Fire, rescue and site-security teams need to look into smoke, dark halls and unsafe yards before anyone walks in, and to bring equipment with them. They want a radio-controlled tracked crawler with a camera mast. It must show a heat picture and a driving picture, light its own way, and carry a heavy case on its back. It works indoors as well as out, so it may give off no fumes. Anyone beside it must be able to stop all its motion at one button. Crews recover it with their own 10 mm shackles.

About 25 a year will be built. It is a mid-priced professional machine: cost matters, but less than getting home. The maker is a small machine builder with sheet-metal, welding, machining and printing equipment. It has the usual suppliers of castings, forgings, mouldings, rubber, bearings, drives and electronics.

| Need | Target or limit |
|---|---|
| Payload on a level top | 120 kg, top at most 350 mm above the floor |
| Space for the load, clear of the camera head | 350 x 450 mm |
| Size ready to drive | at most 800 wide, 1,100 long, 650 mm high |
| Mass without payload | at most 110 kg |
| Ground clearance | at least 50 mm |
| Speed | at least 3.5 km/h |
| Fully laden | turns on the spot on asphalt; stands on a 25° slope with power cut; climbs and drops off a 100 mm kerb |
| Run time | 3 h at 250 W average |
| Surroundings | -20 to +50 °C, rain, mud |
| View | 80° to each side, 25° down, 50° up |
| Radio | control and both pictures at 2 km, line of sight |

## Design

## What a laden turn and a kerb ask

I aim at 80 kg for the machine, but size the drive for 92 kg in case the steel running gear comes out heavy. With 120 kg on top that is 212 kg, or 2,080 N.

- **Turn on the spot.** Ground contact is 618 mm long and the tracks are 596 mm apart. At a friction of 0.7, each belt pulls 0.7 x 2,080 x 618 / 4 / 596 = 377 N. At the belt cord's 124 mm radius that is 47 N m. Belt losses of a tenth of the weight add 13, so about 60 N m per sprocket.
- **25° slope.** 2,080 x sin 25° / 2 x 0.124 = 55 N m to hold.
- **100 mm kerb.** I estimate 90 N m to climb and 7 kN on one wheel when it drops off. Both need testing.

## Fitting two drives between the tracks

The hull is 460 mm wide outside and 444 inside, so each drive has 222 mm. The motor with its brake is 165 mm long and the shaft's bearing housing stands 53 mm inside the wall. A drive in line with the sprocket would leave 4 mm for its gearbox. A right-angle gearbox lets the motor lie lengthwise.

The 2.5 N m motor, 30:1 gearing and a starting efficiency of 0.85 give 64 N m rated. At the driver's 60 A limit the motor gives 4.5 N m, hence 115 N m; the gearbox is rated at 130. The motor's 3 N m brake holds 90 N m at the sprocket.

Bolting the gearbox to the welded wall would force its bearings into line with the shaft's. Instead it hangs on the 25 mm shaft, and a torque arm with a soft bush stops it turning. The pin, 102 mm away, takes 115 / 0.102 = 1.1 kN.

## Keeping the belt on, and getting it off

The corded rubber belt has one central row of lugs, 36 mm wide and 15 high. Road wheels and rear rollers straddle them with a gap of 40 to 42 mm and flared inner rims. A disc guides the lugs on the sprocket's inner side; its outer side is open.

The idler slides 22 mm to tension the belt. A screw at the tail moves it, and the axle then clamps through the wall.

## Springing in very little room

Each side has three swing arms, each with two road wheels and a coil-over strut. As it stands, a strut's spring is 7 mm compressed at 26 N/mm: 182 N, at levers of 81.5 and 63 mm, gives 235 N per arm. Laden, six arms carry 1,410 N; sprocket and ground roller carry the rest.

At full bump the wheels rise 17 mm, and the front pair stands 4 mm from the sprocket's teeth. More travel would need smaller wheels or a longer machine.

Sprocket and ground roller are unsprung, so they take the kerb drop. The ground roller's axle sees 174 MPa at its bearing shoulder. The sprocket overhangs its bearings, 51 mm apart, so the outer one takes 7 x 114.5 / 51 = 15.7 kN and the inner one the difference, 8.7. A double-row ball bearing is rated about 15 kN static and a 6205 7.8, and the torque arm leaves the inner one no room to be larger. Both are therefore sealed spherical roller bearings of the same 25 x 52 mm, rated about 40 kN: 2.5 times the drop I estimate.

## Seeing forward past the load

The mast stands at the front, so the case sits behind the head. The pan servo hangs inside the mast and carries the yoke. The tilt servo sits outside the yoke's right arm, and cables enter through a hollow pivot on the left. Sensors and cradle, about 0.35 kg with their centre within 40 mm of the tilt axis, ask at most 0.14 N m of a servo rated at 1.

## The choices side by side

| Question | Chosen | Rejected | Why |
|---|---|---|---|
| Drive | right-angle gearbox, motor lengthwise | in-line gearmotor | 4 mm left for gears |
| Road wheels | sprung arms | fixed axles | one stone would lift a whole side |
| Rear rollers | split, outer disc removable | one-piece spools | lifting 15 mm lugs over the rear rims, half a turn, needs π x 15 = 47 mm of slack; the idler frees less than 2 x 22 = 44 |
| Mast | printed nylon | aluminium tube | metal would screen the antenna inside |

## A closed hull with heat inside

Rain and mud rule out cooling vents. Gearboxes and drivers therefore give their heat to a 3 mm plate bedded on the belly, which also doubles it where kerbs strike. The battery tray is open below the pack. The control board lowers the drive current as the pack passes 55 °C.

The battery feeds the drivers through a 100 A fuse, main switch and contactor. The stop button opens the supply of contactor coil, brakes and servos, so drives stop and brakes fall in. The drivers' power leads run in a duct on the right wall, their signal leads in one on the left.

## Materials and processes for 25 a year

No tooling pays back at this volume, so shapes come from flat sheet, bar and powder.

| Pieces | Material | Process, and what it asks |
|---|---|---|
| Hull shell 3 mm, walls 8, lid 4 | aluminium 5052-H32 | laser, folding, welding; single-thickness parts |
| Rails, cross members, tension pads | aluminium 6061-T6 | sawn bar and channel, rails and pads drilled, all welded |
| Bearing housings | aluminium 6061-T6 | turned; both bearing seats in one chucking |
| Drive shafts | steel 42CrMo4, quenched and tempered | turned from treated bar, keyed; seats ground |
| Hubs | steel C45 | turned, keyed |
| Lashing eyes | S355, 4 mm | laser, folding, zinc plating |
| Arms | S235 plate, S355 tube and axle | laser, turning, welding; bush seats reamed afterwards |
| Roller brackets and their axles | S355 | laser and turning, welded |
| Road wheels, rollers | acetal | turned |
| Sprockets | PA6 plate | routed from both sides; bolts clamp steel sleeves |
| Mast, yoke, cradle | PA12 | powder printing; threads in inserts |

Belt, gearboxes, motors, struts, bearings, servos, cameras, lamp, battery and power electronics are bought.

## Building it and opening it again

The hull is welded and coated first. Bed plate, shafts, gearboxes and motors follow, then arms, tension blocks and inner roller halves. With the idler forward, the belt slides on sideways and the outer wheels and discs close it in; a belt change repeats only this step. The drivers go on the bed plate and the other electronics in on one tray, then the battery. Six screws, which also hold the lashing eyes, free the lid with its mast, and its leads are long enough to unplug underneath.

## Against the brief

| Target | Verdict |
|---|---|
| 120 kg payload | Met standing still: 92 MPa in the lid with the case on one edge between members, where 5052-H32 yields at 160; 77 in a cross member that takes it all, where 6061-T6 yields at 240, or about 105 beside a weld. The lid may sag about 4 mm. A laden drop is to be tested |
| Top height | Met: 315 mm over the screw heads; the lashing eyes beside the load reach 333 |
| Load space | Met: 412 mm between the feet of the lashing eyes, 519 mm behind the head's swing |
| Size | Met: 714 mm over axle ends, 992 at full belt tension, 558 with the lamp tilted up |
| Mass | To be weighed: 80 kg intended, 92 allowed for |
| Ground clearance | Met: 60 mm under the belly's stud ends |
| Speed | Met: 2,500 / 30 rpm at 124 mm is 3.9 km/h |
| Laden turn | To be tested: 60 N m against 64 rated is thin |
| 25° slope, power cut | Brakes: met, 55 N m against 90. Tipping with a tall case: to be tested |
| 100 mm kerb | To be tested: 90 N m against 115 to climb. In the drop, the sprocket's outer bearing takes 15.7 kN of its 40, and its shaft 290 MPa of 750 |
| 3 h at 250 W | Met when temperate: 25.9 V x 40 Ah / 250 W = 4.1 h. To be tested at -20 °C |
| Heat, rain, mud | To be tested: I expect the pack at 56 °C after 3 h at 50 °C, with less peak power |
| View | Met: 90° each side, 30° down, 60° up |
| Radio, 2 km | To be tested |
| No fumes | Met: battery and electric motors only |
| Heat picture, driving picture, light | Met: thermal camera, driving camera and 5 W lamp share the cradle. How far they reach in smoke is to be tested |
| Stop button | Met by the circuit: all four drives lose power |
| 10 mm shackle | Hole: met, 12 mm in a lug on each wall. The shackle's eye has little room beside tail and belt: to be tested |
| Cost | Not costed |

The highest stress worked out here is at the sprocket's overhang: the same drop bends the 25 mm shaft with 7 x 63.5 = 445 N m, to 290 MPa. That is close to normalised C45's yield, so the shaft is of quenched and tempered 42CrMo4, which yields at 750. If it breaks, one brake's 90 N m is left against 2 x 55 = 110 on a laden slope, and the machine can run away. That stays open: each motor needs a brake of at least 110 / 30 = 3.7 N m. Wheel travel is short.

The case is lashed to eyes under the lid's six screws, which anchor them in the rails. A landing at 7 kN jolts 212 kg at 33 m/s², so a 120 kg case could pull at 120 x 33 = 4 kN, or 1 kN on each of four eyes. The slope asks only 500 N in all. At 45°, a lashing needs 1 / sin 45° = 1.4 kN to hold 1 kN. That bends an eye to 253 MPa, 0.7 of what S355 bears, and pulls its screw with 4.4 kN. The tipping test must set the tallest case.

The brakes have no free-wheel, so a dead machine must be dragged; rolling it home is missed. How a hand release reaches both brakes through the closed hull, and can't be left open on a slope, has to be worked out. The model doesn't have it.

design.py (build123d, millimetres) builds the pieces and their assembly, and ends with product, the parts list, where each made piece names the folder of its shop programs. Its other words: bodies: what moves as one, the first standing still; joins: how the copies of a body hold; joints: a tree, each at 0 in the pose drawn; stops: copies that meet at the end of a range; loops: pins that close a linkage; couples: gears, screws, belts and cables; rolls: how it runs on the floor; springs: their two ends; cables: drawn only; order: each copy with the way it comes from, and how far; show: about six seconds of the product at work; along: threaded on before the wire is fixed; carries: the load of its use; yearly: how many are made in a year; spec: the ratings, loads, sizes and flows of such a product; drives: what moves each axis; tools: tool points with their payload. Part 1 of 4:

FILE: design.py
"""Tracked crawler with camera mast. x across, y rearward from the sprocket axis, z up from the floor."""

from math import acos, atan2, cos, degrees, dist, hypot, radians, sin, tan

from build123d import *


SIDES = (-1, 1)
HANDS = ("left", "right")
LEAD_IN = 0.5
SLIP = 0.03  # off a shaft that slides into its bore
CLEARANCE = {3: 3.4, 4: 4.5, 5: 5.5, 6: 6.6, 8: 9, 10: 11}
PITCH = {3: 0.5, 4: 0.7, 5: 0.8, 6: 1, 8: 1.25, 10: 1.5, 16: 2, 20: 2.5}
RELIEF = {16: (13, 4), 20: (16.4, 5)}  # DIN 76 thread reliefs: diameter, width
CUT_PLAY = 0.3  # of a pilot in a laser-cut hole
WELD_GAP, GLUE_GAP, PRINT_PLAY, CENTRE_D = 0.15, 0.4, 0.4, 4
PANEL_HOLE = {thread: thread + 0.5 for thread in (12, 20, 22)}
PANEL_SEAL_D, PANEL_SEAL_T, PANEL_SEAL_GAP = {12: 16, 20: 24, 22: 27}, 1.5, 1.2  # flat rubber, free and squeezed
TIGHT = 0.02  # of a press fit
TIGHT_IN_ACETAL = 0.08  # warm and damp, the seat grows more than that; the bearing's two O-rings then keep its ring from creeping
CORNER_RADIUS = 0.4  # in turned shoulders; what seats there is chamfered

# Hull
HULL_X = 230
SIDE_T, SHELL_T, SHELL_R = 8, 3, 4  # the walls bear 120 N m at a strut post when its strut bottoms hard
WALL_X = HULL_X - SIDE_T
BELLY_Z, LID_Z, LID_T = 74, 305, 4
FLOOR_Z, RIM_Z = BELLY_Z + SHELL_T, LID_Z - LID_T
LID_FRONT, LID_REAR = -13, 724
NOSE_Y, NOSE_TOP, NOSE_LOW, BELLY_FRONT = -80, 229, 125, -63
TAIL_SLOPE = 30
TAIL_Y, TAIL_LOW, BELLY_REAR = 810, 150, 690
TAIL_TOP = RIM_Z - (TAIL_Y - LID_REAR) * tan(radians(TAIL_SLOPE))
TOW_EYE, TOW_R, TOW_HOLE = (823, 225), 14, 12  # a lug on each wall, for a 10 mm shackle
WALL_NUT = ((10.5, 1.4), (12.7, 5.5))  # self-clinching M8: its shank and its body
BELLY_STUDS, BELLY_STUD = [(side * x, -40) for side in SIDES for x in (100, 170)], (8, 20)
BED_X, BED_Y, BED_T, BED_WAIST, BED_STUDS = 185, (-52, 222), 3, (108, 70), [(side * 97, 210) for side in SIDES]  # it narrows behind the gearboxes
BED_Z = FLOOR_Z + BED_T
GASKET_T, GASKET_GAP, GASKET_W, GASKET_INSET = 5, 3.3, 8, 1  # foam, squeezed until the lid lands on its rails
LEDGE_Z = RIM_Z - GASKET_GAP
HATCH_FRONT, HATCH_REAR, RAIL_W, RAIL_T, RAIL_TAP = 8, 704, 20, 20, 14
HATCH_X = WALL_X - RAIL_W
CROSS_Y, CROSS_W, CROSS_T = (185, 500), 30, 4
LID_RIB, LID_RIB_Y = (2 * HATCH_X - 8, 4, 25), (HATCH_FRONT + 6, HATCH_REAR - 6)  # they keep the ends of the lid down on the gasket
LID_SCREWS = [(side * 216, y) for side in SIDES for y in (22, 356, 690)]
LASHING_EYE, LASHING_T, LASHING_R, LASHING_HOLE = (10, 14, 40, 28), 4, 6, (12, 16)  # eye: reach inward and outward from its screw, length, height; hole: diameter, height
HULL_CORNERS = [(NOSE_Y, NOSE_TOP), (NOSE_Y, NOSE_LOW), (BELLY_FRONT, BELLY_Z), (BELLY_REAR, BELLY_Z), (TAIL_Y, TAIL_LOW), (TAIL_Y, TAIL_TOP)]
SHELL_LINE = [
    (HATCH_FRONT, LEDGE_Z),
    (LID_FRONT - GASKET_GAP * (LID_FRONT - NOSE_Y) / (RIM_Z - NOSE_TOP), LEDGE_Z),
    *HULL_CORNERS,
    (LID_REAR + GASKET_GAP / tan(radians(TAIL_SLOPE)), LEDGE_Z),
    (HATCH_REAR, LEDGE_Z),
]

# Track
TRACK_X, TRACK_W, BELT_T, TREAD_H, TRACK_ROWS = 298, 104, 7, 15, 52
CORD_DEPTH = 3
RUN_Z = BELT_T + TREAD_H
ROW_BASE, ROW_TOP, ROW_PHASE = 22, 15, 8
BLOCKS, BLOCK_W, BLOCK_PITCH, BLOCK_H, NOTCH_W = 4, 17, 26, 6, 5
RIBS, RIB_W, RIB_H, RIB_PITCH = 4, 2, 0.8, 4
GROOVES, GROOVE_W = 3, 1.5
SPIKE_D, SPIKE_H, VENT_D, VENT_DEPTH = 2.5, 10, 4, 0.6
LUG_BASE, LUG_TOP, LUG_H, LUG_W = 24, 13, 15, 36

# Sprocket
AXLE_Z, SPROCKET_D, ROOT_D, TEETH = 143, 242, 202, 19
TOOTH_TIP, TOOTH_ROOT = 10, 15
ROOT_R = 3.5  # the cutter's corner
SPROCKET_X, SPROCKET_W, DISC_D, DISC_T = 277, 46, 236, 5
DISC_FLARE, DISC_FLARE_ANGLE = 3, 30  # leads the lugs past the rim
HUB_FLANGE_D, HUB_FLANGE_T, HUB_RECESS_D, HUB_RECESS, HUB_BOLT_CIRCLE = 100, 8, 102, 11, 80
HUB_RING_W, HUB_RING_DEPTH = 1.4, 0.4
HUB_D, HUB_L = 42, 60
POCKETS, POCKET_D, POCKET_CIRCLE, POCKET_DEPTH = 11, 36, 148, 40  # lighten the sprocket behind its guide disc
HUB_FACE = SPROCKET_X + SPROCKET_W - HUB_RECESS + HUB_FLANGE_T
END_WASHER_D, END_WASHER_T = 30, 7
BOLT_SLEEVE, BOLT_SLEEVE_HOLE = (10.5, 16, SPROCKET_W - HUB_RECESS), 16.25  # the bolts clamp steel, not nylon

# Drive: shaft-mounted size 050 helical-hypoid gearbox (bore 25, spigot 70 h8, four M8 on 85) and 86 mm motor (holes 69.6 square, spigot 73, shaft 14)
GEARBOX_X, GEARBOX_D, GEARBOX_W, GEARBOX_SPIGOT, GEARBOX_BOLT_CIRCLE, GEARBOX_TAP = 120, 100, 87, (70, 2), 85, 14  # its side flanges
GEARBOX_CASE, GEARBOX_FOOT, GEARBOX_CORNER = (85, 120, 155), 60, 6  # the case reaches 60 ahead of its axis and 60 below
INPUT_OFFSET, INPUT_NECK_D, INPUT_FLANGE_T, QUILL_L, GEAR_RATIO = 57, 76, 12, 92, 30
FILLER = (80, 100, AXLE_Z - GEARBOX_FOOT - BED_Z)  # soft, under the foot: it leads the drive's heat to the belly and lets the case float
TORQUE_X, TORQUE_T, TORQUE_BOSS_R, TORQUE_EYE, TORQUE_EYE_R = GEARBOX_X + GEARBOX_W / 2, 8, 54, (100, -18), 24  # the eye from the sprocket's axis
TORQUE_BUSH, BUSH_GRIP, TORQUE_PIN_D, TORQUE_PIN_PLAY, TORQUE_JOURNAL = (20, 32, 38, 2.5), 0.4, 22, 2, 18  # bush: bore, outside, flange, its thickness
TORQUE_COLLAR_T, TORQUE_TAPER = 6, 4
MOTOR_Y, MOTOR_W, MOTOR_L, MOTOR_FLANGE_T, MOTOR_HOLES, MOTOR_SPIGOT, MOTOR_SHAFT = 132.5, 86, 125, 10, 69.6, 73, 14
BRAKE_D, BRAKE_L = 76, 40
MOTOR_Z = AXLE_Z + INPUT_OFFSET
SHAFT_D, SHAFT_X, COLLAR_D, GEARBOX_SPACER = 25, 70, 30, (25.2, 30, 6)
SHAFT_CLIP = (23.9, 1.2, 1.3)  # DIN 471 25: groove diameter, ring, groove width
KEY_W, KEY_H, KEY_L, KEY_SEAT, KEYWAY_TO = 8, 7, 40, 4, 15.8  # DIN 6885
DRIVE_BEARING = (25, 52, 23, 31)  # sealed spherical roller bearing: bore, outside, width, inner ring
SPROCKET_BEARING = DRIVE_BEARING  # about 40 kN static: it takes 2.2 times what strikes the sprocket
HOUSING_X, HOUSING_L, HOUSING_D, HOUSING_PILOT, HOUSING_LIP, HOUSING_LIP_D = 169, 88, 64, 62, 3, 44
HOUSING_FLANGE_D, HOUSING_FLANGE_T, HOUSING_BOLT_CIRCLE, PAPER_T = 100, 8, 82, 0.5
DRIVE_CLIP = (55, 2, 2.15)  # DIN 472 52: groove diameter, ring, groove width
SLEEVE_X, SLEEVE_D, SEAL_W = 246, 32, 7  # DIN 3760 32 x 52 x 7
CLIP_PLAY = 0.1
DRIVE_BEARING_X, SPROCKET_BEARING_X = HOUSING_X + HOUSING_LIP, SLEEVE_X - SPROCKET_BEARING[2]
COLLAR_X = DRIVE_BEARING_X + DRIVE_BEARING[2]
SHAFT_GROOVE_X = GEARBOX_X - QUILL_L / 2 - SHAFT_CLIP[2]
HUB_X = HUB_FACE - HUB_L
SHAFT_L = HUB_FACE - END_WASHER_T - 1 - SHAFT_X
KEY_X = (GEARBOX_X, HUB_X + 26)
SHAFT_TAP, SEAT_D = 20, SHAFT_D + 0.01  # k5

# Suspension; the arm's points are (y, z) from its pivot
PIVOT_Y, PIVOT_Z = [242 + 135 * k for k in range(3)], 132
ROAD_WHEEL_D, ROAD_WHEEL_W, ROAD_WHEEL_GAP, ROAD_BOSS_D, ROAD_LIP = 100, 26, 42, 70, 7
FLARE_H, FLARE_W = 8, 4  # leads the lugs in between the rims of wheels and rollers
ARM_AXLE = (-63, RUN_Z + ROAD_WHEEL_D / 2 - PIVOT_Z)  # at full bump the front wheels stand 4 mm off the circle of the sprocket's teeth
ARM_EYE, STRUT_TOP = (-78, -24), (-103, 73)
ARM_SWING = (-4.2, 14)  # from the strut's full length until it bottoms
ARM_X, ARM_T, ARM_BOSS_R, ARM_EAR_R = TRACK_X - 1, 8, 20, 11
POST_FLANGE_D, POST_FLANGE_T, POST_BOLT_CIRCLE, POST_D, POST_THREAD_L, POST_PILOT_L = 80, 8, 58, 20, 24, 5
PIVOT_TUBE_D, POST_BORE, WASHER_LAND, WELD_BEVEL = 30, POST_D + 0.25, 2, 4
BUSH = (23, 16.5, 30, 1.5)  # ISO 3547 flanged bush: outside, length, flange, flange thickness
ARM_END_PLAY = 0.6
TUBE_X = HULL_X + POST_FLANGE_T + BUSH[3]
TUBE_L = ARM_X + ARM_T - TUBE_X
POST_L = TUBE_L + 2 * BUSH[3] + ARM_END_PLAY
WHEEL_BEARING = (20, 42, 12, 27)  # 6004-2RS
WHEEL_CLIP = (44.5, 1.75, 2)  # DIN 472 42
WHEEL_LIP, WHEEL_AXLE_D, SHOULDER_D, AXLE_TAP = 3, 24, 26, 18
WHEEL_SEAT, WHEEL_LIP_D = ROAD_WHEEL_GAP / 2 + ROAD_LIP, WHEEL_BEARING[1] - 2 * WHEEL_LIP
STRUT_POST_D, STRUT_COLLAR_D, STRUT_COLLAR_L = 28, 38, 10
STRUT_FLATS, STRUT_STUD_D, STRUT_STUD_L = 32, 16, 34
EYE_D, EYE_W, EYE_SLEEVE_D = 20, 14, 12
STRUT_X = ARM_X - EYE_W / 2
STRUT_POST_L = STRUT_X - EYE_W / 2 - HULL_X
STRUT_L, STRUT_BUMP, STRUT_DROOP = dist(ARM_EYE, STRUT_TOP), 20, 6
SPRING_TOP, SPRING_L, SPRING_D, SPRING_WIRE, SPRING_TURNS = 21, 50, 44, 5, 5

# Rear rollers: (y, z, diameter)
TOP_ROLLER, GROUND_ROLLER, IDLER = (583, 225, 110), (618, RUN_Z + 67, 134), (740, 175, 146)
SPOOL_W, SPOOL_GAP, SPOOL_HUB_D, RIM_CHAMFER = 76, 40, 64, 2
SPIGOT_D, SPIGOT_L, SPIGOT_TIGHT = 52, 18, 0.05  # the outer disc is drawn off to change the belt
IDLER_BOSS_D, IDLER_BOSS_H, IDLER_SPAN = 90, 2, 68
SPOOL_FLOAT, SPACER_D, SPACER_BORE, ROLLER_THREAD_L, IDLER_THREAD_L = 0.4, 25, 21, 21, 25
GROUND_BEARING, GROUND_SHOULDER_D = (25, 47, 12, 32), 30  # 6005-2RS, next to the hull
BRACKET_T, BRACKET_R, BRACKET_EDGE = 12, (19, 22), 12  # one plate carries the top and the ground roller, and spreads their moment over the wall's height
BRACKET_SCREWS = [*[(GROUND_ROLLER[0] + side * 34, 104) for side in SIDES], *[(606 + side * 20, 146) for side in SIDES], (593, 190)]
IDLER_COLLAR_D, IDLER_COLLAR_T, IDLER_FLATS, IDLER_STUD_L = 55, 8, 36, 27
TENSION_TRAVEL, BLOCK_FRONT, BLOCK_REAR, BLOCK_SQUARE, BLOCK_BORE = (-8, 14), 42, 51, 40, 30
AXLE_INSERT_D, AXLE_INSERT_PITCH, AXLE_INSERT_L, BLOCK_TAP = 20, 1.5, 22, 24
GUIDE_Y, GUIDE_L, GUIDE_W, GUIDE_H, GUIDE_T = 745, 90, 50, 45, 4
TENSION_INSET, TENSION_TAP, TENSION_PAD, TENSION_PAD_T, TENSION_FLOOR, TENSION_POCKET = 10, 34, 30, 22, 6, 17
TENSION_PIN, TENSION_PIN_AT = (4, 28), (6, 17.2)  # across the pocket, beside the key and behind the screw's head
TENSION_PIN_HOLE = TENSION_PIN[0] - TIGHT  # the pin stands upright, and only this grip holds it
TENSION_SCREW = (8, 45)  # threaded to the head, since the block runs past the end of a standard screw's thread
TENSION_X = WALL_X - TENSION_INSET
SLOT_SEAL, SLOT_SEAL_CORD, SLOT_SEAL_GROOVE = (75, 31), 3, (4, 2.3)  # O-ring 56 x 3, laid round the slot

# Mast and head
MAST_Y, MAST_D, MAST_H, MAST_FLANGE, MAST_FOOT_T, MAST_TOP_T, MAST_BLEND, MAST_CORNER = 118, 68, 113, 76, 8, 5, 10, 4
MAST_WALL, MAST_ROOF, MAST_HOLES, MAST_CABLE_X, MAST_DRAIN = 3, 7, 60, -16.5, (8, 3)
HEAD_SOCKET_X, MAST_ANTENNA_X, MAST_ANTENNA = -10, 19, (16, 60)  # the printed mast is the antenna's radome
PAN, TILT = 3, 14
SERVO_W, SERVO_L, SERVO_BELOW, SERVO_ABOVE, SERVO_TAB_T, SERVO_TABS = 20, 40, 30, 10, 2.5, 54  # standard servo
SERVO_OFFSET, SERVO_HOLES, SPLINE_D, SPLINE_L, SERVO_PLAY = 10, (10, 48), 5.9, 3, 0.6
HORN_D, HORN_T, HORN_FACE, HORN_CIRCLE = 23, 3, 14, 15
PAN_Y, MAST_TOP = MAST_Y - SERVO_OFFSET, LID_Z + MAST_H
YOKE_Z, YOKE_W, YOKE_L, YOKE_BASE_T, YOKE_ARM_T, TILT_H, ARM_CROWN_R = MAST_TOP + 13, 120, 78, 6, 5, 68, 20
YOKE_SHOULDER, YOKE_CORNER, CABLE_SLOT, CABLE_SLOT_Z, GUSSET = 14, 4, (22, 7), 11, (23, 19)
YOKE_SEAM = (0.6, 0.6)
YOKE_PAD_X, YOKE_PAD_D, YOKE_HUB_T = 10, 44, 8  # thickens the neck that the cables' arc leaves
TILT_SERVO_X = YOKE_W / 2 + SERVO_TAB_T
TIE_AT, TIE_W, TIE_T, LEAD_D = (25, 32), 2.5, 1, 2.5  # holds the tilt servo's lead on the yoke
CRADLE_LEFT, CRADLE_RIGHT, CRADLE_L, CRADLE_DROP, CRADLE_T, CHEEK_T = -54, 52, 62, 36, 5, (4.5, 7.5)
SHELF_Z = CRADLE_T - CRADLE_DROP
THERMAL_X, THERMAL_W, THERMAL_FRONT, THERMAL_LENS = -21, 44, -12, (33, -12, -30)  # lens: diameter, z, front
CAMERA_X, CAMERA_W, CAMERA_H, CAMERA_FRONT, CAMERA_LENS = 24, 40, 25, -29, (21, -18, -41)
CAMERA_LATCH, SENSOR_REAR = (10, 3, 3), 32
THERMAL_SCREWS, CAMERA_SCREWS = [(THERMAL_X + k * 15, -4) for k in SIDES], [(CAMERA_X, -15), (CAMERA_X, 19)]
LAMP_Z, LAMP_D, LAMP_HEAD_D, LAMP_FRONT, LAMP_NECK, LAMP_REAR = 11, 24, 32, -53, -19, 36
HOLDER_R, HOLDER_L, HOLDER_TOP, LAMP_SCREW_Y = 16, 36, 16, -14
PORT, LEAD_PLUG, LEAD_PLUG_NOSE = 12, (6, 10), (4, 4)  # the plugs pass the pivot's bore and every slot
PORTS = [(THERMAL_X, SENSOR_REAR + PORT / 2, -14), (CAMERA_X, SENSOR_REAR + PORT / 2, -13), (CAMERA_X, LAMP_REAR + PORT / 2, LAMP_Z)]
SERVO_PLUGS, SERVO_PLUG_Z = [(-4, MAST_Y + 6), (-16, MAST_Y + 6)], LID_Z + 23
PIGTAILS, PIGTAIL_FOLDS, PIGTAIL_Z = [(-1, MAST_Y), (-10, MAST_Y)], [(5, MAST_Y + 18), (-28, MAST_Y - 3)], LID_Z + 68  # the socket's leads to these plugs
TILT_BEARING = (15, 21, 4, 17)  # 6702
PIVOT_FLANGE, PIVOT_NOSE, PIVOT_BORE, PIVOT_GAP = (22, 3), (13, 4), 9, 0.8
PIVOT_THREAD, PIVOT_RELIEF, PIVOT_NUT, PIVOT_PIN_D, PIVOT_PIN_SPAN = (12, 0.75, CHEEK_T[0]), (10.8, 1.6), (14, 2.5), 2, 16.5

# Electrics
STOP_X, STOP_DOWN, KNOB_D, KNOB_LOW, KNOB_TOP = 85, 48, 56, 25, 42
STOP_TRAVEL, STOP_BODY_L, SOCKET_L, SOCKET_HEAD, ANTENNA_L, PANEL_NUT_T = 5, 50, 40, 14, 16, 4
HEAD_SOCKET_L, HEAD_PLUG, HEAD_PLUG_NOSE = 18, (22, 18), (12, 8)
ANTENNA_X, TAIL_FITTING_Z, SWITCH_X, SWITCH_POLES, SWITCH_L = -60, 198, 123, 20, 58
SOCKET_X, BREATHER_X = (20, -40), -110
BATTERY_Y, BATTERY, BATTERY_HANDLE, MAT_T, TRAY_T, TRAY_R = 380, (360, 150, 85), (90, 20, 28), 6, 2, 2
TRAY_LIP, TRAY_FLARE, TRAY_FLARE_ANGLE = 22, 14, 30  # the flared lips lead the battery in from 7 mm aside
STRAP_X, STRAP_W, STRAP_T, STRAP_FOOT, BATTERY_PLAY, STRAP_STUD, MAT_RIM = 64, 30, 3, 26, 0.5, 94, 20
BATTERY_Z = FLOOR_Z + TRAY_T + MAT_T * 2 / 3  # the straps squeeze the mat
BATTERY_TOP = BATTERY_Z + BATTERY[2]
PLUG_AT, PLUG_SIZE, PLUG_POLES, CHARGE_PORT, THERMISTOR_PORT = (125, 425), (36, 16, 30), 16, (20, 435), (-20, 435)
DECK_Y, DECK_L, DECK_X, DECK_FOOT, DECK_Z, DECK_STUDS = 602, 168, 172, 28, 98, (372, 150)
STUD_D, STUD_L, STANDOFF_D, STANDOFF_L, UNIT_FOOT_T, POST_H = 5, 16, 4.2, 12, 3, 10
WELD_STUD_FOOT, WELD_STUD_HOLE, FLANGED_NUT = (6.5, 0.8), 7.5, (11.8, 1)  # ISO 13918 and DIN 6926
DRIVER_AT, DRIVER = (44, 146), (80, 143, 33)
DRIVER_PORTS = {"minus": (20, 46), "plus": (-20, 46), "signal": (0, -10), "hall": (0, 8), "phases": (0, 26)}
FUSE_AT, FUSE, FUSE_POLES = (133, 570), (26, 90, 20), 30
CHARGE_FUSE_AT, CHARGE_FUSE, CHARGE_FUSE_POLES = (SOCKET_X[0] - 8, 534), (20, 64, 18), 16
BAR_X, BAR_Y, BAR, BAR_POSTS = (62, 96), 570, (22, 90, 16), (-24, -8, 8, 24)
CONTACTOR_AT, CONTACTOR, CONTACTOR_POLES = (101, 662), (36, 80, 55), 24
RADIO_AT, RADIO, RADIO_AERIALS = (-130, 602), (64, 120, 24), 36
UNIT_EAR = 14
BOARD_AT, BOARD, BOARD_HOLES, PLUG_H = (-22, 615), (120, 130, 1.6), (110, 120), 7
BOARD_Z = DECK_Z - TRAY_T + STANDOFF_L
BOARD_PLUGS = {"pack": (-53, -42), "right brake": (-53, -27), "left brake": (-53, -13), "right driver": (-53, 12), "left driver": (-53, 40), "radio": (-31, -58),
               "head": (18, -57), "payload": (-34, 58), "stop": (5, 58), "coil": (-14, 58), "supply": (52, 41)}
DUCT_Y, DUCT_L, DUCT_Z, DUCT_H, DUCT_W = 355, 250, 256, 38, 28

# Standard parts: head diameter or width across flats, height, key
CAP_HEAD = {3: (5.5, 3, 2.5), 4: (7, 4, 3), 6: (10, 6, 5), 8: (13, 8, 6)}
SUNK_HEAD = {3: (6.72, 1.86, 2), 8: (17.92, 4.96, 5)}
HEX_HEAD = {8: (13, 5.3), 10: (16, 6.4)}
LOCK_NUT = {5: (8, 4.7, 6.2), 8: (13, 6.8, 9.2), 10: (16, 8.4, 11.4), 16: (24, 14.8, 19.6), 20: (30, 18, 24)}
WASHER = {8: (8.4, 16, 1.6), 16: (17, 30, 3)}
WIDE_WASHER, SHIM = (8.4, 24, 2), (20.1, 26, 1)
BONDED_T = 1
BONDED_SEAL = {4: (4.5, 7, BONDED_T), 8: (8.7, 16, BONDED_T)}
INSERT_L = {3: 4, 4: 6}

UP = (Align.CENTER, Align.CENTER, Align.MIN)
DOWN = (Align.CENTER, Align.CENTER, Align.MAX)


# Sketches and selections that several pieces share

def stepped(*steps, start=0):
    """The corners (radius, z) of diameters that follow each other, each given as (diameter, length)."""
    corners = []
    for diameter, length in steps:
        corners += [(diameter / 2, start), (diameter / 2, start + length)]
        start += length
    return corners


def half_section(outside, inside=None, centred=False):
    """Half the section of a turned piece, between its outside and its bore, or its axis and a centre hole in its far end."""
    start, end = outside[0][1], outside[-1][1]
    inside = inside or [(0, start), *([(0, end - CENTRE_D / 2 / tan(radians(30))), (CENTRE_D / 2, end)] if centred else [(0, end)])]
    with BuildSketch(Plane.XZ) as section:
        Polygon(*outside, *inside[::-1], align=None)
    return section.sketch


def rims(builder, *circles):
    """The circular edges about Z that are given as (diameter, z)."""
    return [e for e in builder.edges().filter_by(GeomType.CIRCLE) for d, z in circles
            if abs(e.radius - d / 2) < 1e-3 and (e.arc_center - Vector(0, 0, z)).length < 1e-3]


def turns(line):
    """How far a line turns to the left at each of its inner corners."""
    ways = [degrees(atan2(b[1] - a[1], b[0] - a[0])) for a, b in zip(line, line[1:])]
    return [(b - a + 180) % 360 - 180 for a, b in zip(ways, ways[1:])]


def bent_section(line, thickness, radius, plane):
    """The section of bent sheet that lies to the left of a line of sharp corners."""
    ways = [(Vector(b) - Vector(a)).normalized() for a, b in zip(line, line[1:])]
    normals = [Vector(-w.Y, w.X) for w in (ways[0], *ways, ways[-1])]
    far = [Vector(p) + (a + b) * (thickness / (1 + a.dot(b))) for p, a, b in zip(line, normals, normals[1:])]
    with BuildSketch(plane) as section:
        Polygon(*map(Vector, line), *far[::-1], align=None)
        for near_corner, far_corner, turn in zip(line[1:], far[1:], turns(line)):
            for corner, outer in ((near_corner, turn > 0), (far_corner, turn < 0)):
                fillet(section.vertices().sort_by_distance(corner)[0], radius + thickness * outer)
    return section.sketch


def wrap(circles):
    """A taut band round circles (x, y, radius) listed anticlockwise: the direction of its outward normal as it leaves each."""
    return [atan2(b[1] - a[1], b[0] - a[0]) - acos((a[2] - b[2]) / dist(a[:2], b[:2])) for a, b in zip(circles, circles[1:] + circles[:1])]


def band(circles, grow=0):
    """The outline of a taut band round circles, grown outward."""
    normals = wrap(circles)
    on = lambda c, a: (c[0] + (c[2] + grow) * cos(a), c[1] + (c[2] + grow) * sin(a))
    with BuildLine() as outline:
        for k, circle in enumerate(circles):
            CenterArc(circle[:2], circle[2] + grow, degrees(normals[k - 1]), degrees(normals[k] - normals[k - 1]) % 360)
            Line(on(circle, normals[k]), on(circles[(k + 1) % len(circles)], normals[k]))
    return Face(outline.wire())


def circle_of(diameter, count, start=0):
    return [(diameter / 2 * cos(radians(start + 360 * k / count)), diameter / 2 * sin(radians(start + 360 * k / count))) for k in range(count)]


def corners_of(width, length, x=0, y=0):
    return [(x + i * width / 2, y + j * length / 2) for i in SIDES for j in SIDES]


def channel(width, height, wall, length):
    """A length of channel along X, lying on its back."""
    with BuildPart() as bar:
        with BuildSketch(Plane.YZ):
            Rectangle(width, height, align=(Align.CENTER, Align.MIN))
            with Locations((0, wall)):
                Rectangle(width - 2 * wall, height, align=(Align.CENTER, Align.MIN), mode=Mode.SUBTRACT)
        extrude(amount=length / 2, both=True)
    return bar.part


def spline_section():
    """The 25 teeth of a servo's output."""
    with BuildSketch() as section:
        Polygon(*[p for pair in zip(circle_of(SPLINE_D, 25), circle_of(SPLINE_D - 0.5, 25, 7.2)) for p in pair], align=None)
    return section.sketch


def ear_holes(size, x=0, y=0, crosswise=False):
    """The two fixing holes of an electric unit."""
    reach = size[1] / 2 - UNIT_EAR / 2
    return [(x + k * reach, y) if crosswise else (x, y + k * reach) for k in SIDES]


HOUSING_BOLTS, HUB_BOLTS, POST_BOLTS = circle_of(HOUSING_BOLT_CIRCLE, 4, 45), circle_of(HUB_BOLT_CIRCLE, 4, 45), circle_of(POST_BOLT_CIRCLE, 3)
HORN_SCREWS = circle_of(HORN_CIRCLE, 4, 45)
SERVO_SCREWS = corners_of(*SERVO_HOLES, y=SERVO_OFFSET)
MAST_SCREWS = corners_of(MAST_HOLES, MAST_HOLES, y=MAST_Y)
GEARBOX_SCREWS = circle_of(GEARBOX_BOLT_CIRCLE, 4, 45)
WALL_NUTS = [*[(y, AXLE_Z + z) for y, z in HOUSING_BOLTS], *[(y + dy, PIVOT_Z + dz) for y in PIVOT_Y for dz, dy in POST_BOLTS]]
STRAP_STUDS = corners_of(2 * STRAP_X, 2 * STRAP_STUD, y=BATTERY_Y)
FLOOR_STUDS = [*STRAP_STUDS, *corners_of(*DECK_STUDS, y=DECK_Y), *BED_STUDS]
DRIVER_STUDS = [p for side in SIDES for p in ear_holes(DRIVER, side * DRIVER_AT[0], DRIVER_AT[1])]
UNIT_STUDS = [*ear_holes(FUSE, *FUSE_AT), *[p for x in BAR_X for p in ear_holes(BAR, x, BAR_Y)], *ear_holes(CONTACTOR, *CONTACTOR_AT, True),
              *ear_holes(RADIO, *RADIO_AT), *ear_holes(CHARGE_FUSE, *CHARGE_FUSE_AT, True)]
BOARD_SCREWS = corners_of(*BOARD_HOLES[:2], *BOARD_AT)
TAIL = Plane((0, TAIL_Y, 0), x_dir=(1, 0, 0), z_dir=(0, 1, 0))
SLOPE = Plane((0, LID_REAR, RIM_Z), x_dir=(1, 0, 0), z_dir=(0, sin(radians(TAIL_SLOPE)), cos(radians(TAIL_SLOPE))))
TAIL_HOLES = [(SWITCH_X, TAIL_FITTING_Z, PANEL_HOLE[22]), *[(x, TAIL_FITTING_Z, PANEL_HOLE[20]) for x in SOCKET_X], (BREATHER_X, TAIL_FITTING_Z, PANEL_HOLE[12]),
              *[(side * TENSION_X, IDLER[1], CLEARANCE[8]) for side in SIDES]]
SLOPE_HOLES = [(STOP_X, STOP_DOWN, PANEL_HOLE[22]), (ANTENNA_X, STOP_DOWN, PANEL_HOLE[12])]


# Hull

def make_hull_shell():
    with BuildPart() as shell:
        extrude(bent_section(SHELL_LINE, SHELL_T, SHELL_R, Plane.YZ), WALL_X, both=True)
        with BuildSketch(Plane.XY.offset(BELLY_Z)), Locations(*BELLY_STUDS):
            Circle(CLEARANCE[8] / 2)
        extrude(amount=SHELL_T, dir=(0, 0, 1), mode=Mode.SUBTRACT)
        for plane, holes, way in ((TAIL, TAIL_HOLES, -1), (SLOPE, SLOPE_HOLES, 1)):
            with BuildSketch(plane):
                for x, along, diameter in holes:
                    with Locations((x, way * along)):
                        Circle(diameter / 2)
            extrude(amount=-SHELL_T, mode=Mode.SUBTRACT)
    return shell.part


def make_side_plate():
    with BuildPart() as plate:
        with BuildSketch() as outline:
            Polygon((LID_FRONT, RIM_Z), *HULL_CORNERS, (LID_REAR, RIM_Z), align=None)
            fillet([v for v in outline.vertices() if v.Y < RIM_Z - 1], SHELL_R + SHELL_T)
            with Locations(TOW_EYE):
                Circle(TOW_R)
                Rectangle(2 * TOW_R, 2 * TOW_R, align=(Align.MAX, Align.CENTER))
                Circle(TOW_HOLE / 2, mode=Mode.SUBTRACT)
            with Locations((0, AXLE_Z)):
                Circle((HOUSING_PILOT + CUT_PLAY) / 2, mode=Mode.SUBTRACT)
                with Locations(TORQUE_EYE):
                    Circle((STRUT_STUD_D + CUT_PLAY) / 2, mode=Mode.SUBTRACT)
            with Locations(*[(y, PIVOT_Z) for y in PIVOT_Y]):
                Circle((POST_D + CUT_PLAY) / 2, mode=Mode.SUBTRACT)
                with Locations(STRUT_TOP):
                    Circle((STRUT_STUD_D + CUT_PLAY) / 2, mode=Mode.SUBTRACT)
            with Locations(*WALL_NUTS):
                Circle(WALL_NUT[0][0] / 2, mode=Mode.SUBTRACT)
            with Locations(*BRACKET_SCREWS):
                Circle(CLEARANCE[8] / 2, mode=Mode.SUBTRACT)
            with Locations((IDLER[0] + sum(TENSION_TRAVEL) / 2, IDLER[1])):
                SlotOverall(TENSION_TRAVEL[1] - TENSION_TRAVEL[0] + WHEEL_BEARING[0], WHEEL_BEARING[0] + 2 * CUT_PLAY, mode=Mode.SUBTRACT)
        extrude(amount=SIDE_T)
    return plate.part


RAIL_HOLES = [(x - HATCH_X, y) for x, y in LID_SCREWS if x > 0]
RAIL_MID, RAIL_L = (HATCH_FRONT + HATCH_REAR) / 2, HATCH_REAR - HATCH_FRONT - 2 * WELD_GAP


def make_lid_rail():
    with BuildPart() as rail:
        Box(RAIL_W, RAIL_L, RAIL_T, align=(Align.MIN, Align.CENTER, Align.MAX))
        Box(GASKET_W, RAIL_L, GASKET_GAP, align=(Align.MIN, Align.CENTER, Align.MAX), mode=Mode.SUBTRACT)
        # Blind, since they lie outside the gasket
        with Locations(*[(x, y - RAIL_MID) for x, y in RAIL_HOLES]):
            Hole(6 / 2, RAIL_TAP)
    return rail.part


def make_cross_member():
    return channel(CROSS_W, CROSS_W, CROSS_T, 2 * (HATCH_X - WELD_GAP))


def make_lid():
    with BuildPart() as lid:
        with BuildSketch():
            with Locations((0, (LID_FRONT + LID_REAR) / 2)):
                RectangleRounded(2 * HULL_X, LID_REAR - LID_FRONT, 2)
            for places, diameter in ((LID_SCREWS, CLEARANCE[6]), (MAST_SCREWS, CLEARANCE[4]), ([(HEAD_SOCKET_X, MAST_Y)], PANEL_HOLE[20]), ([(MAST_ANTENNA_X, MAST_Y)], PANEL_HOLE[12])):
                with Locations(*places):
                    Circle(diameter / 2, mode=Mode.SUBTRACT)
        extrude(amount=LID_T)
    return lid.part


def make_lid_rib():
    with BuildPart() as rib:
        Box(*LID_RIB, align=DOWN)
    return rib.part


def make_lashing_eye():
    """Held by a lid screw; its ear stands at the lid's edge, beside the load."""
    inner, outer, length, height = LASHING_EYE
    diameter, level = LASHING_HOLE
    with BuildPart() as eye:
        extrude(bent_section([(-inner, 0), (outer, 0), (outer, height)], LASHING_T, LASHING_T, Plane.XZ), length / 2, both=True)
        fillet(eye.edges().filter_by(Axis.X).group_by(Axis.Z)[-1], LASHING_R)
        Hole(CLEARANCE[6] / 2)
        with Locations((outer, 0, level)):
            Cylinder(diameter / 2, 4 * LASHING_T, rotation=(0, 90, 0), mode=Mode.SUBTRACT)
    return eye.part


def make_lid_gasket():
    length = LID_REAR - LID_FRONT - 2 * GASKET_INSET
    with BuildPart() as gasket:
        with BuildSketch(), Locations((0, (LID_FRONT + LID_REAR) / 2)):
            RectangleRounded(2 * (HATCH_X + GASKET_W), length, 3)
            RectangleRounded(2 * HATCH_X, length - 2 * GASKET_W, 3, mode=Mode.SUBTRACT)
        extrude(amount=GASKET_T)
    return gasket.part


def make_bed_plate():
    """Doubles the belly where it meets kerbs first, and spreads the heat of gearboxes and drivers into it."""
    edge = [(BED_X, BED_Y[0]), (BED_X, BED_WAIST[1]), BED_WAIST, (BED_WAIST[0], BED_Y[1])]
    with BuildPart() as plate:
        with BuildSketch() as outline:
            Polygon(*edge, *[(-x, y) for x, y in edge[::-1]], align=None)
            fillet(outline.vertices(), 3)
            for places, diameter in ((BELLY_STUDS, BELLY_STUD[0]), (DRIVER_STUDS, STUD_D), (BED_STUDS, WELD_STUD_HOLE)):
                with Locations(*places):
                    Circle(diameter / 2, mode=Mode.SUBTRACT)
        extrude(amount=BED_T)
    return plate.part


# Track drives

def make_torque_arm():
    """The gearbox hangs on its shaft, and this arm keeps it from turning."""
    outline = band([(0, 0, TORQUE_BOSS_R), (*TORQUE_EYE, TORQUE_EYE_R)])
    with BuildPart() as arm:
        extrude(outline, TORQUE_T, dir=(0, 0, 1))
        Hole((GEARBOX_SPIGOT[0] + CUT_PLAY) / 2)
        with Locations(*GEARBOX_SCREWS):
            Hole(CLEARANCE[8] / 2)
        with Locations(TORQUE_EYE):
            Hole(TORQUE_BUSH[1] / 2)
    return arm.part


def make_torque_bush():
    bore, outside, flange, thickness = TORQUE_BUSH
    with BuildPart() as bush:
        revolve(half_section(stepped((outside + BUSH_GRIP, TORQUE_T), (flange, thickness)), stepped((bore - BUSH_GRIP, TORQUE_T + thickness))), Axis.Z)
    return bush.part


def spanner_flats(flats, collar, thickness):
    """What is milled off a collar that stands on Z0."""
    with BuildPart() as waste:
        with Locations(*[(side * (flats + collar) / 2, 0) for side in SIDES]):
            Box(collar, collar, thickness, align=UP)
    return waste.part


TORQUE_PIN_L = WALL_X - TORQUE_X - TORQUE_T - TORQUE_BUSH[3] - TORQUE_PIN_PLAY


def make_torque_pin():
    """Collar and stud are a strut post's: the nut outside keeps the collar on the wall up to three times the bending that the drive's peak gives."""
    journal, relief, neck = TORQUE_BUSH[0], RELIEF[STRUT_STUD_D], TORQUE_COLLAR_T + TORQUE_TAPER
    waste = spanner_flats(STRUT_FLATS, STRUT_COLLAR_D, TORQUE_COLLAR_T)
    foot = stepped((STRUT_STUD_D, STRUT_STUD_L - relief[1]), relief, (STRUT_COLLAR_D, TORQUE_COLLAR_T), start=-STRUT_STUD_L)
    body = stepped((TORQUE_PIN_D, TORQUE_PIN_L - neck), (journal, TORQUE_JOURNAL), start=neck)
    with BuildPart() as pin:
        revolve(half_section([*foot, (TORQUE_PIN_D / 2 + TORQUE_TAPER, TORQUE_COLLAR_T), *body]), Axis.Z)
        chamfer(rims(pin, (STRUT_STUD_D, -STRUT_STUD_L), (journal, TORQUE_PIN_L + TORQUE_JOURNAL)), 1.3)
        add(waste, mode=Mode.SUBTRACT)
    return pin.part


# Gearbox and motor are bought; their ribs, foot holes, teeth, helical stage, bearings and windings are left out
INPUT_L = MOTOR_Y - 14


def make_gearbox_case():
    width, length, height = GEARBOX_CASE
    face = Plane((0, MOTOR_Y, INPUT_OFFSET), x_dir=(1, 0, 0), z_dir=(0, 1, 0))
    with BuildPart() as case:
        with BuildSketch(Plane.YZ), Locations((0, height / 2 - GEARBOX_FOOT)):
            RectangleRounded(length, height, GEARBOX_CORNER)
        extrude(amount=width / 2, both=True)
        Cylinder(GEARBOX_D / 2, GEARBOX_W, rotation=(0, 90, 0))
        Cylinder(GEARBOX_SPIGOT[0] / 2, GEARBOX_W + 2 * GEARBOX_SPIGOT[1], rotation=(0, 90, 0))
        with Locations(face):
            Cylinder(INPUT_NECK_D / 2, MOTOR_Y - length / 2 + GEARBOX_CORNER, align=DOWN)
        with BuildSketch(face):
            RectangleRounded(MOTOR_W, MOTOR_W, 6)
        extrude(amount=-INPUT_FLANGE_T)
        with Locations(face):
            Hole(MOTOR_SPIGOT / 2 + 0.02, 3)
            Hole(10.1, MOTOR_Y)
            with Locations(*corners_of(MOTOR_HOLES, MOTOR_HOLES)):
                Cylinder(6 / 2, INPUT_FLANGE_T, align=DOWN, mode=Mode.SUBTRACT)
        with Locations(face.offset(-23.8)):
            Cylinder(12.6, INPUT_L + 0.4, align=DOWN, mode=Mode.SUBTRACT)
        Cylinder(INPUT_OFFSET - 10, 20.4, rotation=(0, 90, 0), mode=Mode.SUBTRACT)
        Cylinder(20.05, QUILL_L, rotation=(0, 90, 0), mode=Mode.SUBTRACT)
        with Locations(Plane.YZ.offset(GEARBOX_W / 2), Plane.ZY.offset(GEARBOX_W / 2)), Locations(*GEARBOX_SCREWS):
            Cylinder(8 / 2, GEARBOX_TAP, align=DOWN, mode=Mode.SUBTRACT)
    return case.part


def make_hypoid_wheel():
    with BuildPart() as wheel:
        Cylinder(20, QUILL_L)
        Cylinder(INPUT_OFFSET - 12.7, 20)
        Hole(SHAFT_D / 2)
        Box(KEYWAY_TO, KEY_W, QUILL_L, align=(Align.MIN, Align.CENTER, Align.CENTER), mode=Mode.SUBTRACT)
    return wheel.part


def make_input_pinion():
    with BuildPart() as pinion:
        revolve(half_section(stepped((20, 20), (25, INPUT_L), start=4)), Axis.Z)
        with Locations((0, 0, 4)):
            Cylinder(MOTOR_SHAFT / 2, 30, align=UP, mode=Mode.SUBTRACT)
            Box(9.3, 5, 30, align=(Align.MIN, Align.CENTER, Align.MIN), mode=Mode.SUBTRACT)
    return pinion.part


def make_gap_filler():
    with BuildPart() as filler:
        with BuildSketch():
            RectangleRounded(*FILLER[:2], 8)
        extrude(amount=FILLER[2])
    return filler.part


def make_motor_stator():
    with BuildPart() as stator:
        with BuildSketch():
            RectangleRounded(MOTOR_W, MOTOR_W, 6)
            with Locations(*corners_of(MOTOR_HOLES, MOTOR_HOLES)):
                Circle(CLEARANCE[6] / 2, mode=Mode.SUBTRACT)
        extrude(amount=-MOTOR_FLANGE_T)
        with BuildSketch(Plane.XY.offset(-MOTOR_FLANGE_T)):
            Rectangle(MOTOR_W, MOTOR_W)
            with Locations(*corners_of(MOTOR_W, MOTOR_W)):
                RectangleRounded(32, 32, 7, mode=Mode.SUBTRACT)
        extrude(amount=MOTOR_FLANGE_T - MOTOR_L)
        with Locations((0, 0, -MOTOR_L)):
            Cylinder(BRAKE_D / 2, BRAKE_L, align=DOWN)
        Cylinder(MOTOR_SPIGOT / 2, 2, align=UP)
        revolve(half_section(stepped((15.1, 45.2), (49, 85.4), (15.1, 21.8), start=-150.4)), Axis.Z, mode=Mode.SUBTRACT)
    return stator.part


def make_motor_rotor():
    with BuildPart() as rotor:
        revolve(half_section(stepped((15, 45), (48, 85), (15, 23), (MOTOR_SHAFT - SLIP, 29), start=-150)), Axis.Z)
        with Locations((0, 0, 8)):
            Box(9, 5, 22, align=(Align.MIN, Align.CENTER, Align.MIN))
    return rotor.part


HOUSING_SEAT = HULL_X + PAPER_T - HOUSING_X
HOUSING_GROOVE = SLEEVE_X + CLIP_PLAY - HOUSING_X


def make_bearing_housing():
    bore = DRIVE_BEARING[1]
    with BuildPart() as housing:
        outside = stepped((HOUSING_PILOT, HOUSING_SEAT), (HOUSING_FLANGE_D, HOUSING_FLANGE_T), (HOUSING_D, HOUSING_L - HOUSING_SEAT - HOUSING_FLANGE_T))
        inside = stepped((HOUSING_LIP_D, HOUSING_LIP), (bore, HOUSING_GROOVE - HOUSING_LIP), (DRIVE_CLIP[0], DRIVE_CLIP[2]), (bore, HOUSING_L - HOUSING_GROOVE - DRIVE_CLIP[2]))
        revolve(half_section(outside, inside), Axis.Z)
        chamfer(rims(housing, (HOUSING_PILOT, 0), (HOUSING_D, HOUSING_L), (bore, HOUSING_L), (HOUSING_FLANGE_D, HOUSING_SEAT + HOUSING_FLANGE_T)), 1)
        with Locations(*HOUSING_BOLTS):
            Hole(CLEARANCE[8] / 2)
    return housing.part


def make_housing_gasket():
    with BuildPart() as gasket:
        with BuildSketch():
            Circle(HOUSING_FLANGE_D / 2)
            Circle(HOUSING_PILOT / 2 + LEAD_IN, mode=Mode.SUBTRACT)
            with Locations(*HOUSING_BOLTS):
                Circle(CLEARANCE[8] / 2, mode=Mode.SUBTRACT)
        extrude(amount=PAPER_T)
    return gasket.part


def make_drive_shaft(seat=SEAT_D):
    slip = SHAFT_D - SLIP
    with BuildPart() as shaft:
        clip = stepped((slip, SHAFT_GROOVE_X - SHAFT_X), (SHAFT_CLIP[0], SHAFT_CLIP[2]), (slip, QUILL_L + GEARBOX_SPACER[2] - LEAD_IN))
        seats = stepped((seat, DRIVE_BEARING[2]), (COLLAR_D, SPROCKET_BEARING_X - COLLAR_X), (seat, SPROCKET_BEARING[2]), start=DRIVE_BEARING_X - SHAFT_X)
        revolve(half_section([*clip, *seats, (slip / 2, seats[-1][1] + LEAD_IN), (slip / 2, SHAFT_L)]), Axis.Z)
        chamfer(rims(shaft, (slip, 0), (slip, SHAFT_L)), 1)
        with BuildSketch(Plane.YZ.offset(SHAFT_D / 2 - KEY_SEAT)):
            with Locations(*[(0, x - SHAFT_X) for x in KEY_X]):
                SlotOverall(KEY_L, KEY_W - TIGHT, rotation=90)  # P9
        extrude(amount=KEY_H, mode=Mode.SUBTRACT)
        with Locations((0, 0, SHAFT_L)):
            Hole(8 / 2, SHAFT_TAP)
        Cone(CENTRE_D / 2, 0, CENTRE_D / 2 / tan(radians(30)), align=UP, mode=Mode.SUBTRACT)
    return shaft.part


def make_key():
    with BuildPart() as key:
        with BuildSketch(Plane.YZ.offset(SHAFT_D / 2 - KEY_SEAT)):
            SlotOverall(KEY_L, KEY_W, rotation=90)
        extrude(amount=KEY_H)
    return key.part


def make_seal_sleeve():
    length = HUB_X - SLEEVE_X
    with BuildPart() as sleeve:
        revolve(half_section(stepped((SLEEVE_D, length)), stepped((SHAFT_D, length))), Axis.Z)
        chamfer(rims(sleeve, (SLEEVE_D, 0), (SLEEVE_D, length)), 1)  # clear of the bearing's own seal
        chamfer(rims(sleeve, (SHAFT_D, 0), (SHAFT_D, length)), LEAD_IN)
    return sleeve.part


def make_sprocket_hub(ringed=True):
    recess = END_WASHER_D + LEAD_IN
    with BuildPart() as hub:
        revolve(half_section(stepped((HUB_D - 0.1, HUB_L - HUB_FLANGE_T), (HUB_FLANGE_D, HUB_FLANGE_T)), stepped((SHAFT_D, HUB_L - END_WASHER_T), (recess, END_WASHER_T))), Axis.Z)
        chamfer(rims(hub, (HUB_D - 0.1, 0), (HUB_FLANGE_D, HUB_L), (SHAFT_D, 0), (recess, HUB_L)), 1)
        Box(KEYWAY_TO, KEY_W, HUB_L, align=(Align.MIN, Align.CENTER, Align.MIN), mode=Mode.SUBTRACT)
        if ringed:
            with BuildSketch(Plane.XZ), Locations((HUB_BOLT_CIRCLE / 2, HUB_L)):
                Polygon((-HUB_RING_W / 2, 0), (0, -HUB_RING_DEPTH), (HUB_RING_W / 2, 0), align=None)
            revolve(axis=Axis.Z, mode=Mode.SUBTRACT)
        with Locations(*HUB_BOLTS):
            Hole(CLEARANCE[10] / 2)
    return hub.part


def make_end_washer():
    with BuildPart() as washer:
        Cylinder(END_WASHER_D / 2, END_WASHER_T, align=UP)
        chamfer(rims(washer, (END_WASHER_D, 0), (END_WASHER_D, END_WASHER_T)), LEAD_IN)
        with Locations((0, 0, END_WASHER_T)):
            CounterSinkHole(CLEARANCE[8] / 2, SUNK_HEAD[8][0] / 2, counter_sink_angle=90)
    return washer.part

def make_sprocket():
    with BuildPart() as sprocket:
        with BuildSketch() as outline:
            Circle(ROOT_D / 2)
            with PolarLocations(0, TEETH):
                Polygon((ROOT_D / 2 - 1, -TOOTH_ROOT / 2), (SPROCKET_D / 2, -TOOTH_TIP / 2), (SPROCKET_D / 2, TOOTH_TIP / 2), (ROOT_D / 2 - 1, TOOTH_ROOT / 2), align=None)
            Circle(SPROCKET_D / 2, mode=Mode.INTERSECT)
            fillet([v for v in outline.vertices() if abs(hypot(v.X, v.Y) - ROOT_D / 2) < 0.01], ROOT_R)
        extrude(amount=SPROCKET_W)
        with Locations((0, 0, SPROCKET_W)):
            CounterBoreHole(HUB_D / 2, HUB_RECESS_D / 2, HUB_RECESS)
            with Locations(*HUB_BOLTS):
                Hole(BOLT_SLEEVE_HOLE / 2)
        with PolarLocations(POCKET_CIRCLE / 2, POCKETS):
            Cylinder(POCKET_D / 2, POCKET_DEPTH, align=UP, mode=Mode.SUBTRACT)
        chamfer(rims(sprocket, (HUB_D, SPROCKET_W - HUB_RECESS)), 1)
    return sprocket.part


def make_guide_disc():
    radius, flare = DISC_D / 2, DISC_FLARE / tan(radians(DISC_FLARE_ANGLE))
    with BuildPart() as disc:
        revolve(half_section([*stepped((DISC_D, DISC_T - DISC_FLARE)), (radius - flare, DISC_T)], stepped((HUB_D + CUT_PLAY, DISC_T))), Axis.Z)
        with Locations(*HUB_BOLTS):
            Hole(CLEARANCE[10] / 2)
    return disc.part


TRACK_WHEELS = [(0, AXLE_Z, SPROCKET_D / 2), *[(y, z, d / 2) for y, z, d in (GROUND_ROLLER, IDLER, TOP_ROLLER)]]


def track_places(shift=0):
    """A place on the belt's inner face for each tread row, moved on by shift: X along the belt, Y outward."""
    cord = band(TRACK_WHEELS, CORD_DEPTH).outer_wire()
    reach = SPROCKET_D / 2 + CORD_DEPTH
    first = cord.param_at_point((-reach * cos(radians(ROW_PHASE)), AXLE_Z + reach * sin(radians(ROW_PHASE))))
    places = []
    for row in range(TRACK_ROWS):
        at = (first + row / TRACK_ROWS + shift / cord.length) % 1
        along = cord.tangent_at(at)
        places.append(Location(cord.position_at(at), degrees(atan2(along.Y, along.X)) + 180) * Pos(0, -CORD_DEPTH))
    return places


def tread_row():
    """A cross bar with its four blocks, each with the mark of the mould's vent, and the drive lug behind it."""
    top, edge = BELT_T + TREAD_H, (BLOCKS - 1) * BLOCK_PITCH / 2 + BLOCK_W / 2
    with BuildPart() as row:
        with BuildSketch():
            Polygon((-ROW_BASE / 2, BELT_T - 2), (ROW_BASE / 2, BELT_T - 2), (ROW_TOP / 2, top), (-ROW_TOP / 2, top), align=None)
        extrude(amount=TRACK_W / 2, both=True)
        with BuildSketch(Plane.ZY):
            Polygon((-TRACK_W / 2, 0), (TRACK_W / 2, 0), (TRACK_W / 2, top - BLOCK_H), (edge, top), (-edge, top), (-TRACK_W / 2, top - BLOCK_H), align=None)
            with GridLocations(BLOCK_PITCH, 0, BLOCKS - 1, 1):
                gap = (BLOCK_PITCH - BLOCK_W) / 2
                Polygon((-NOTCH_W / 2, top - BLOCK_H), (NOTCH_W / 2, top - BLOCK_H), (gap, top), (-gap, top), align=None, mode=Mode.SUBTRACT)
        extrude(amount=ROW_BASE, both=True, mode=Mode.INTERSECT)
        with BuildSketch(Plane.ZX.offset(top)), GridLocations(BLOCK_PITCH, 0, BLOCKS, 1):
            Circle(VENT_D / 2)
        extrude(amount=-VENT_DEPTH, mode=Mode.SUBTRACT)
        with BuildSketch():
            Polygon((-LUG_TOP / 2, -LUG_H), (LUG_TOP / 2, -LUG_H), (LUG_BASE / 2, 1), (-LUG_BASE / 2, 1), align=None)
        extrude(amount=LUG_W / 2, both=True)
    return row.part


def make_track():
    rows = track_places()
    pitch = band(TRACK_WHEELS, CORD_DEPTH).outer_wire().length / TRACK_ROWS
    row = tread_row()
    ribs = [place * Pos(0, BELT_T) for k in range(RIBS) for place in track_places(pitch / 2 + (k - (RIBS - 1) / 2) * RIB_PITCH)]
    grooves = [place for k in range(GROOVES) for place in track_places(pitch / 2 + (k - (GROOVES - 1) / 2) * RIB_PITCH)]
    # The mould's vent spikes are drawn on the upper run alone, on every other block and on the lugs that are clear of the wheels
    upper = [place for place in rows if place.position.Y > AXLE_Z + SPROCKET_D / 2 - 10]
    spikes = [place * Pos(0, BELT_T + TREAD_H - VENT_DEPTH, (k - (BLOCKS - 1) / 2) * BLOCK_PITCH) * Rot(-90, 0, 0) for n, place in enumerate(upper) for k in range(n % 2, BLOCKS, 2)]
    spikes += [place * Pos(0, -LUG_H) * Rot(90, 0, 0) for place in upper if SPROCKET_D / 2 < place.position.X < TOP_ROLLER[0] - TOP_ROLLER[2] / 2]
    outer, inner = band(TRACK_WHEELS, BELT_T), band(TRACK_WHEELS)
    with BuildPart() as track:
        with BuildSketch():
            add(outer)
            with Locations(*ribs):
                Rectangle(RIB_W, 2 * RIB_H)
            with Locations(*grooves):
                Rectangle(GROOVE_W, 2 * RIB_H, mode=Mode.SUBTRACT)
            add(inner, mode=Mode.SUBTRACT)
        extrude(amount=TRACK_W / 2, both=True)
        with Locations(*rows):
            add(row)
        with Locations(*spikes):
            Cylinder(SPIKE_D / 2, SPIKE_H, align=UP)
    return track.part


# Suspension

def make_pivot_flange():
    with BuildPart() as flange:
        with BuildSketch():
            Circle(POST_FLANGE_D / 2)
            Circle(POST_BORE / 2, mode=Mode.SUBTRACT)
            with Locations(*POST_BOLTS):
                Circle(CLEARANCE[8] / 2, mode=Mode.SUBTRACT)
        extrude(amount=POST_FLANGE_T)
        chamfer(rims(flange, (POST_BORE, 0)), WELD_BEVEL)
    return flange.part


def make_pivot_pin():
    relief, journal, shoulder = RELIEF[16], POST_D - SLIP, POST_FLANGE_T + POST_L
    with BuildPart() as pin:
        revolve(half_section(stepped((journal, POST_PILOT_L + shoulder), (16, WASHER_LAND), relief, (16, POST_THREAD_L - WASHER_LAND - relief[1]), start=-POST_PILOT_L), centred=True), Axis.Z)
        chamfer(rims(pin, (journal, -POST_PILOT_L), (journal, shoulder)), LEAD_IN)
        chamfer(rims(pin, (16, shoulder + POST_THREAD_L)), 1.5)
    return pin.part


def make_arm_plate():
    beam, ear = (band([boss, (*ARM_AXLE, ARM_BOSS_R)]) for boss in ((0, 0, ARM_BOSS_R), (*ARM_EYE, ARM_EAR_R)))
    with BuildPart() as plate:
        with BuildSketch() as outline:
            add([beam, ear])
            fillet(outline.vertices().sort_by_distance(Vector(ARM_AXLE) * 0.7 + (-ARM_EAR_R, ARM_EAR_R))[0], ARM_EAR_R / 2)
            for place, diameter in (((0, 0), PIVOT_TUBE_D + CUT_PLAY), (ARM_AXLE, WHEEL_AXLE_D + CUT_PLAY), (ARM_EYE, 8 + CUT_PLAY)):
                with Locations(place):
                    Circle(diameter / 2, mode=Mode.SUBTRACT)
        extrude(amount=ARM_T)
    return plate.part


def make_pivot_tube():
    with BuildPart() as tube:
        revolve(half_section(stepped((PIVOT_TUBE_D, TUBE_L)), stepped((BUSH[0], TUBE_L))), Axis.Z)
        chamfer(rims(tube, (BUSH[0], 0), (BUSH[0], TUBE_L)), LEAD_IN)
    return tube.part


WHEEL_JOURNAL = WHEEL_BEARING[2] - 0.3


def make_wheel_axle():
    journal, end = WHEEL_BEARING[0] - SLIP, WHEEL_SEAT + WHEEL_JOURNAL
    with BuildPart() as axle:
        revolve(half_section(stepped((journal, WHEEL_JOURNAL), (WHEEL_AXLE_D, 2 * WHEEL_SEAT), (journal, WHEEL_JOURNAL), start=-end)), Axis.Z)
        chamfer(rims(axle, (journal, -end), (journal, end)), LEAD_IN)
        with Locations(Plane.XY.offset(end), Plane.YX.offset(end)):
            Hole(8 / 2, AXLE_TAP)
    return axle.part


ROAD_GROOVE = ROAD_LIP + WHEEL_BEARING[2] + CLIP_PLAY


def make_road_wheel():
    radius, seat = ROAD_WHEEL_D / 2, WHEEL_BEARING[1] - TIGHT_IN_ACETAL
    with BuildPart() as wheel:
        outside = [(radius - FLARE_H, 0), (radius, FLARE_W), (radius, ROAD_WHEEL_W - 1), (ROAD_BOSS_D / 2 + 1, ROAD_WHEEL_W - 1), (ROAD_BOSS_D / 2, ROAD_WHEEL_W)]
        inside = stepped((WHEEL_LIP_D, ROAD_LIP), (seat, ROAD_GROOVE - ROAD_LIP), (WHEEL_CLIP[0], WHEEL_CLIP[2]), (seat, ROAD_WHEEL_W - ROAD_GROOVE - WHEEL_CLIP[2]))
        revolve(half_section(outside, inside), Axis.Z)
        chamfer(rims(wheel, (ROAD_WHEEL_D, ROAD_WHEEL_W - 1)), 1)
        chamfer(rims(wheel, (seat, ROAD_WHEEL_W)), LEAD_IN)
    return wheel.part


def make_strut_post():
    relief, waste = RELIEF[STRUT_STUD_D], spanner_flats(STRUT_FLATS, STRUT_COLLAR_D, STRUT_COLLAR_L)
    with BuildPart() as post:
        revolve(half_section(stepped((STRUT_STUD_D, STRUT_STUD_L - relief[1]), relief, (STRUT_COLLAR_D, STRUT_COLLAR_L), (STRUT_POST_D, STRUT_POST_L - STRUT_COLLAR_L), start=-STRUT_STUD_L)), Axis.Z)
        chamfer(rims(post, (STRUT_STUD_D, -STRUT_STUD_L), (STRUT_COLLAR_D, STRUT_COLLAR_L), (STRUT_POST_D, STRUT_POST_L)), 1.3)
        add(waste, mode=Mode.SUBTRACT)
        with Locations((0, 0, STRUT_POST_L)):
            Hole(8 / 2, AXLE_TAP)
    return post.part


STRUT_BARREL, STRUT_STROKE = SPRING_TOP + STRUT_BUMP, STRUT_BUMP + STRUT_DROOP


def make_strut_head():
    with BuildPart() as head:
        revolve(half_section([*stepped((14, 4), (10, STRUT_STROKE + 4), (46, 3), start=-SPRING_TOP - STRUT_STROKE - 8), (11, -SPRING_TOP + 5)]), Axis.Z)
        with BuildSketch(Plane.YZ):
            Circle(EYE_D / 2)
            Polygon((-8, 0), (-8, -10), (-12, -18), (12, -18), (8, -10), (8, 0), align=None)
            Circle((EYE_SLEEVE_D + SLIP) / 2, mode=Mode.SUBTRACT)
        extrude(amount=EYE_W / 2 - 0.2, both=True)
    return head.part


def make_strut_body():
    seat = -SPRING_TOP - SPRING_L
    with BuildPart() as body:
        revolve(half_section(stepped((EYE_W - 1, 6), (22, STRUT_L + seat - 19), (42, 6), (22, SPRING_L - STRUT_BUMP), start=7 - STRUT_L)), Axis.Z)
        with Locations((0, 0, seat)), PolarLocations(21, 8):
            Box(6, 6, 6, align=DOWN, mode=Mode.SUBTRACT)
        with BuildSketch(Plane.YZ), Locations((0, -STRUT_L)):
            Circle(EYE_D / 2)
            Circle((EYE_SLEEVE_D + SLIP) / 2, mode=Mode.SUBTRACT)
        extrude(amount=EYE_W / 2 - 0.2, both=True)
        revolve(half_section(stepped((14.03, STRUT_STROKE + 5), (10.03, 4), start=-STRUT_BARREL - STRUT_STROKE - 9)), Axis.Z, mode=Mode.SUBTRACT)
    return body.part
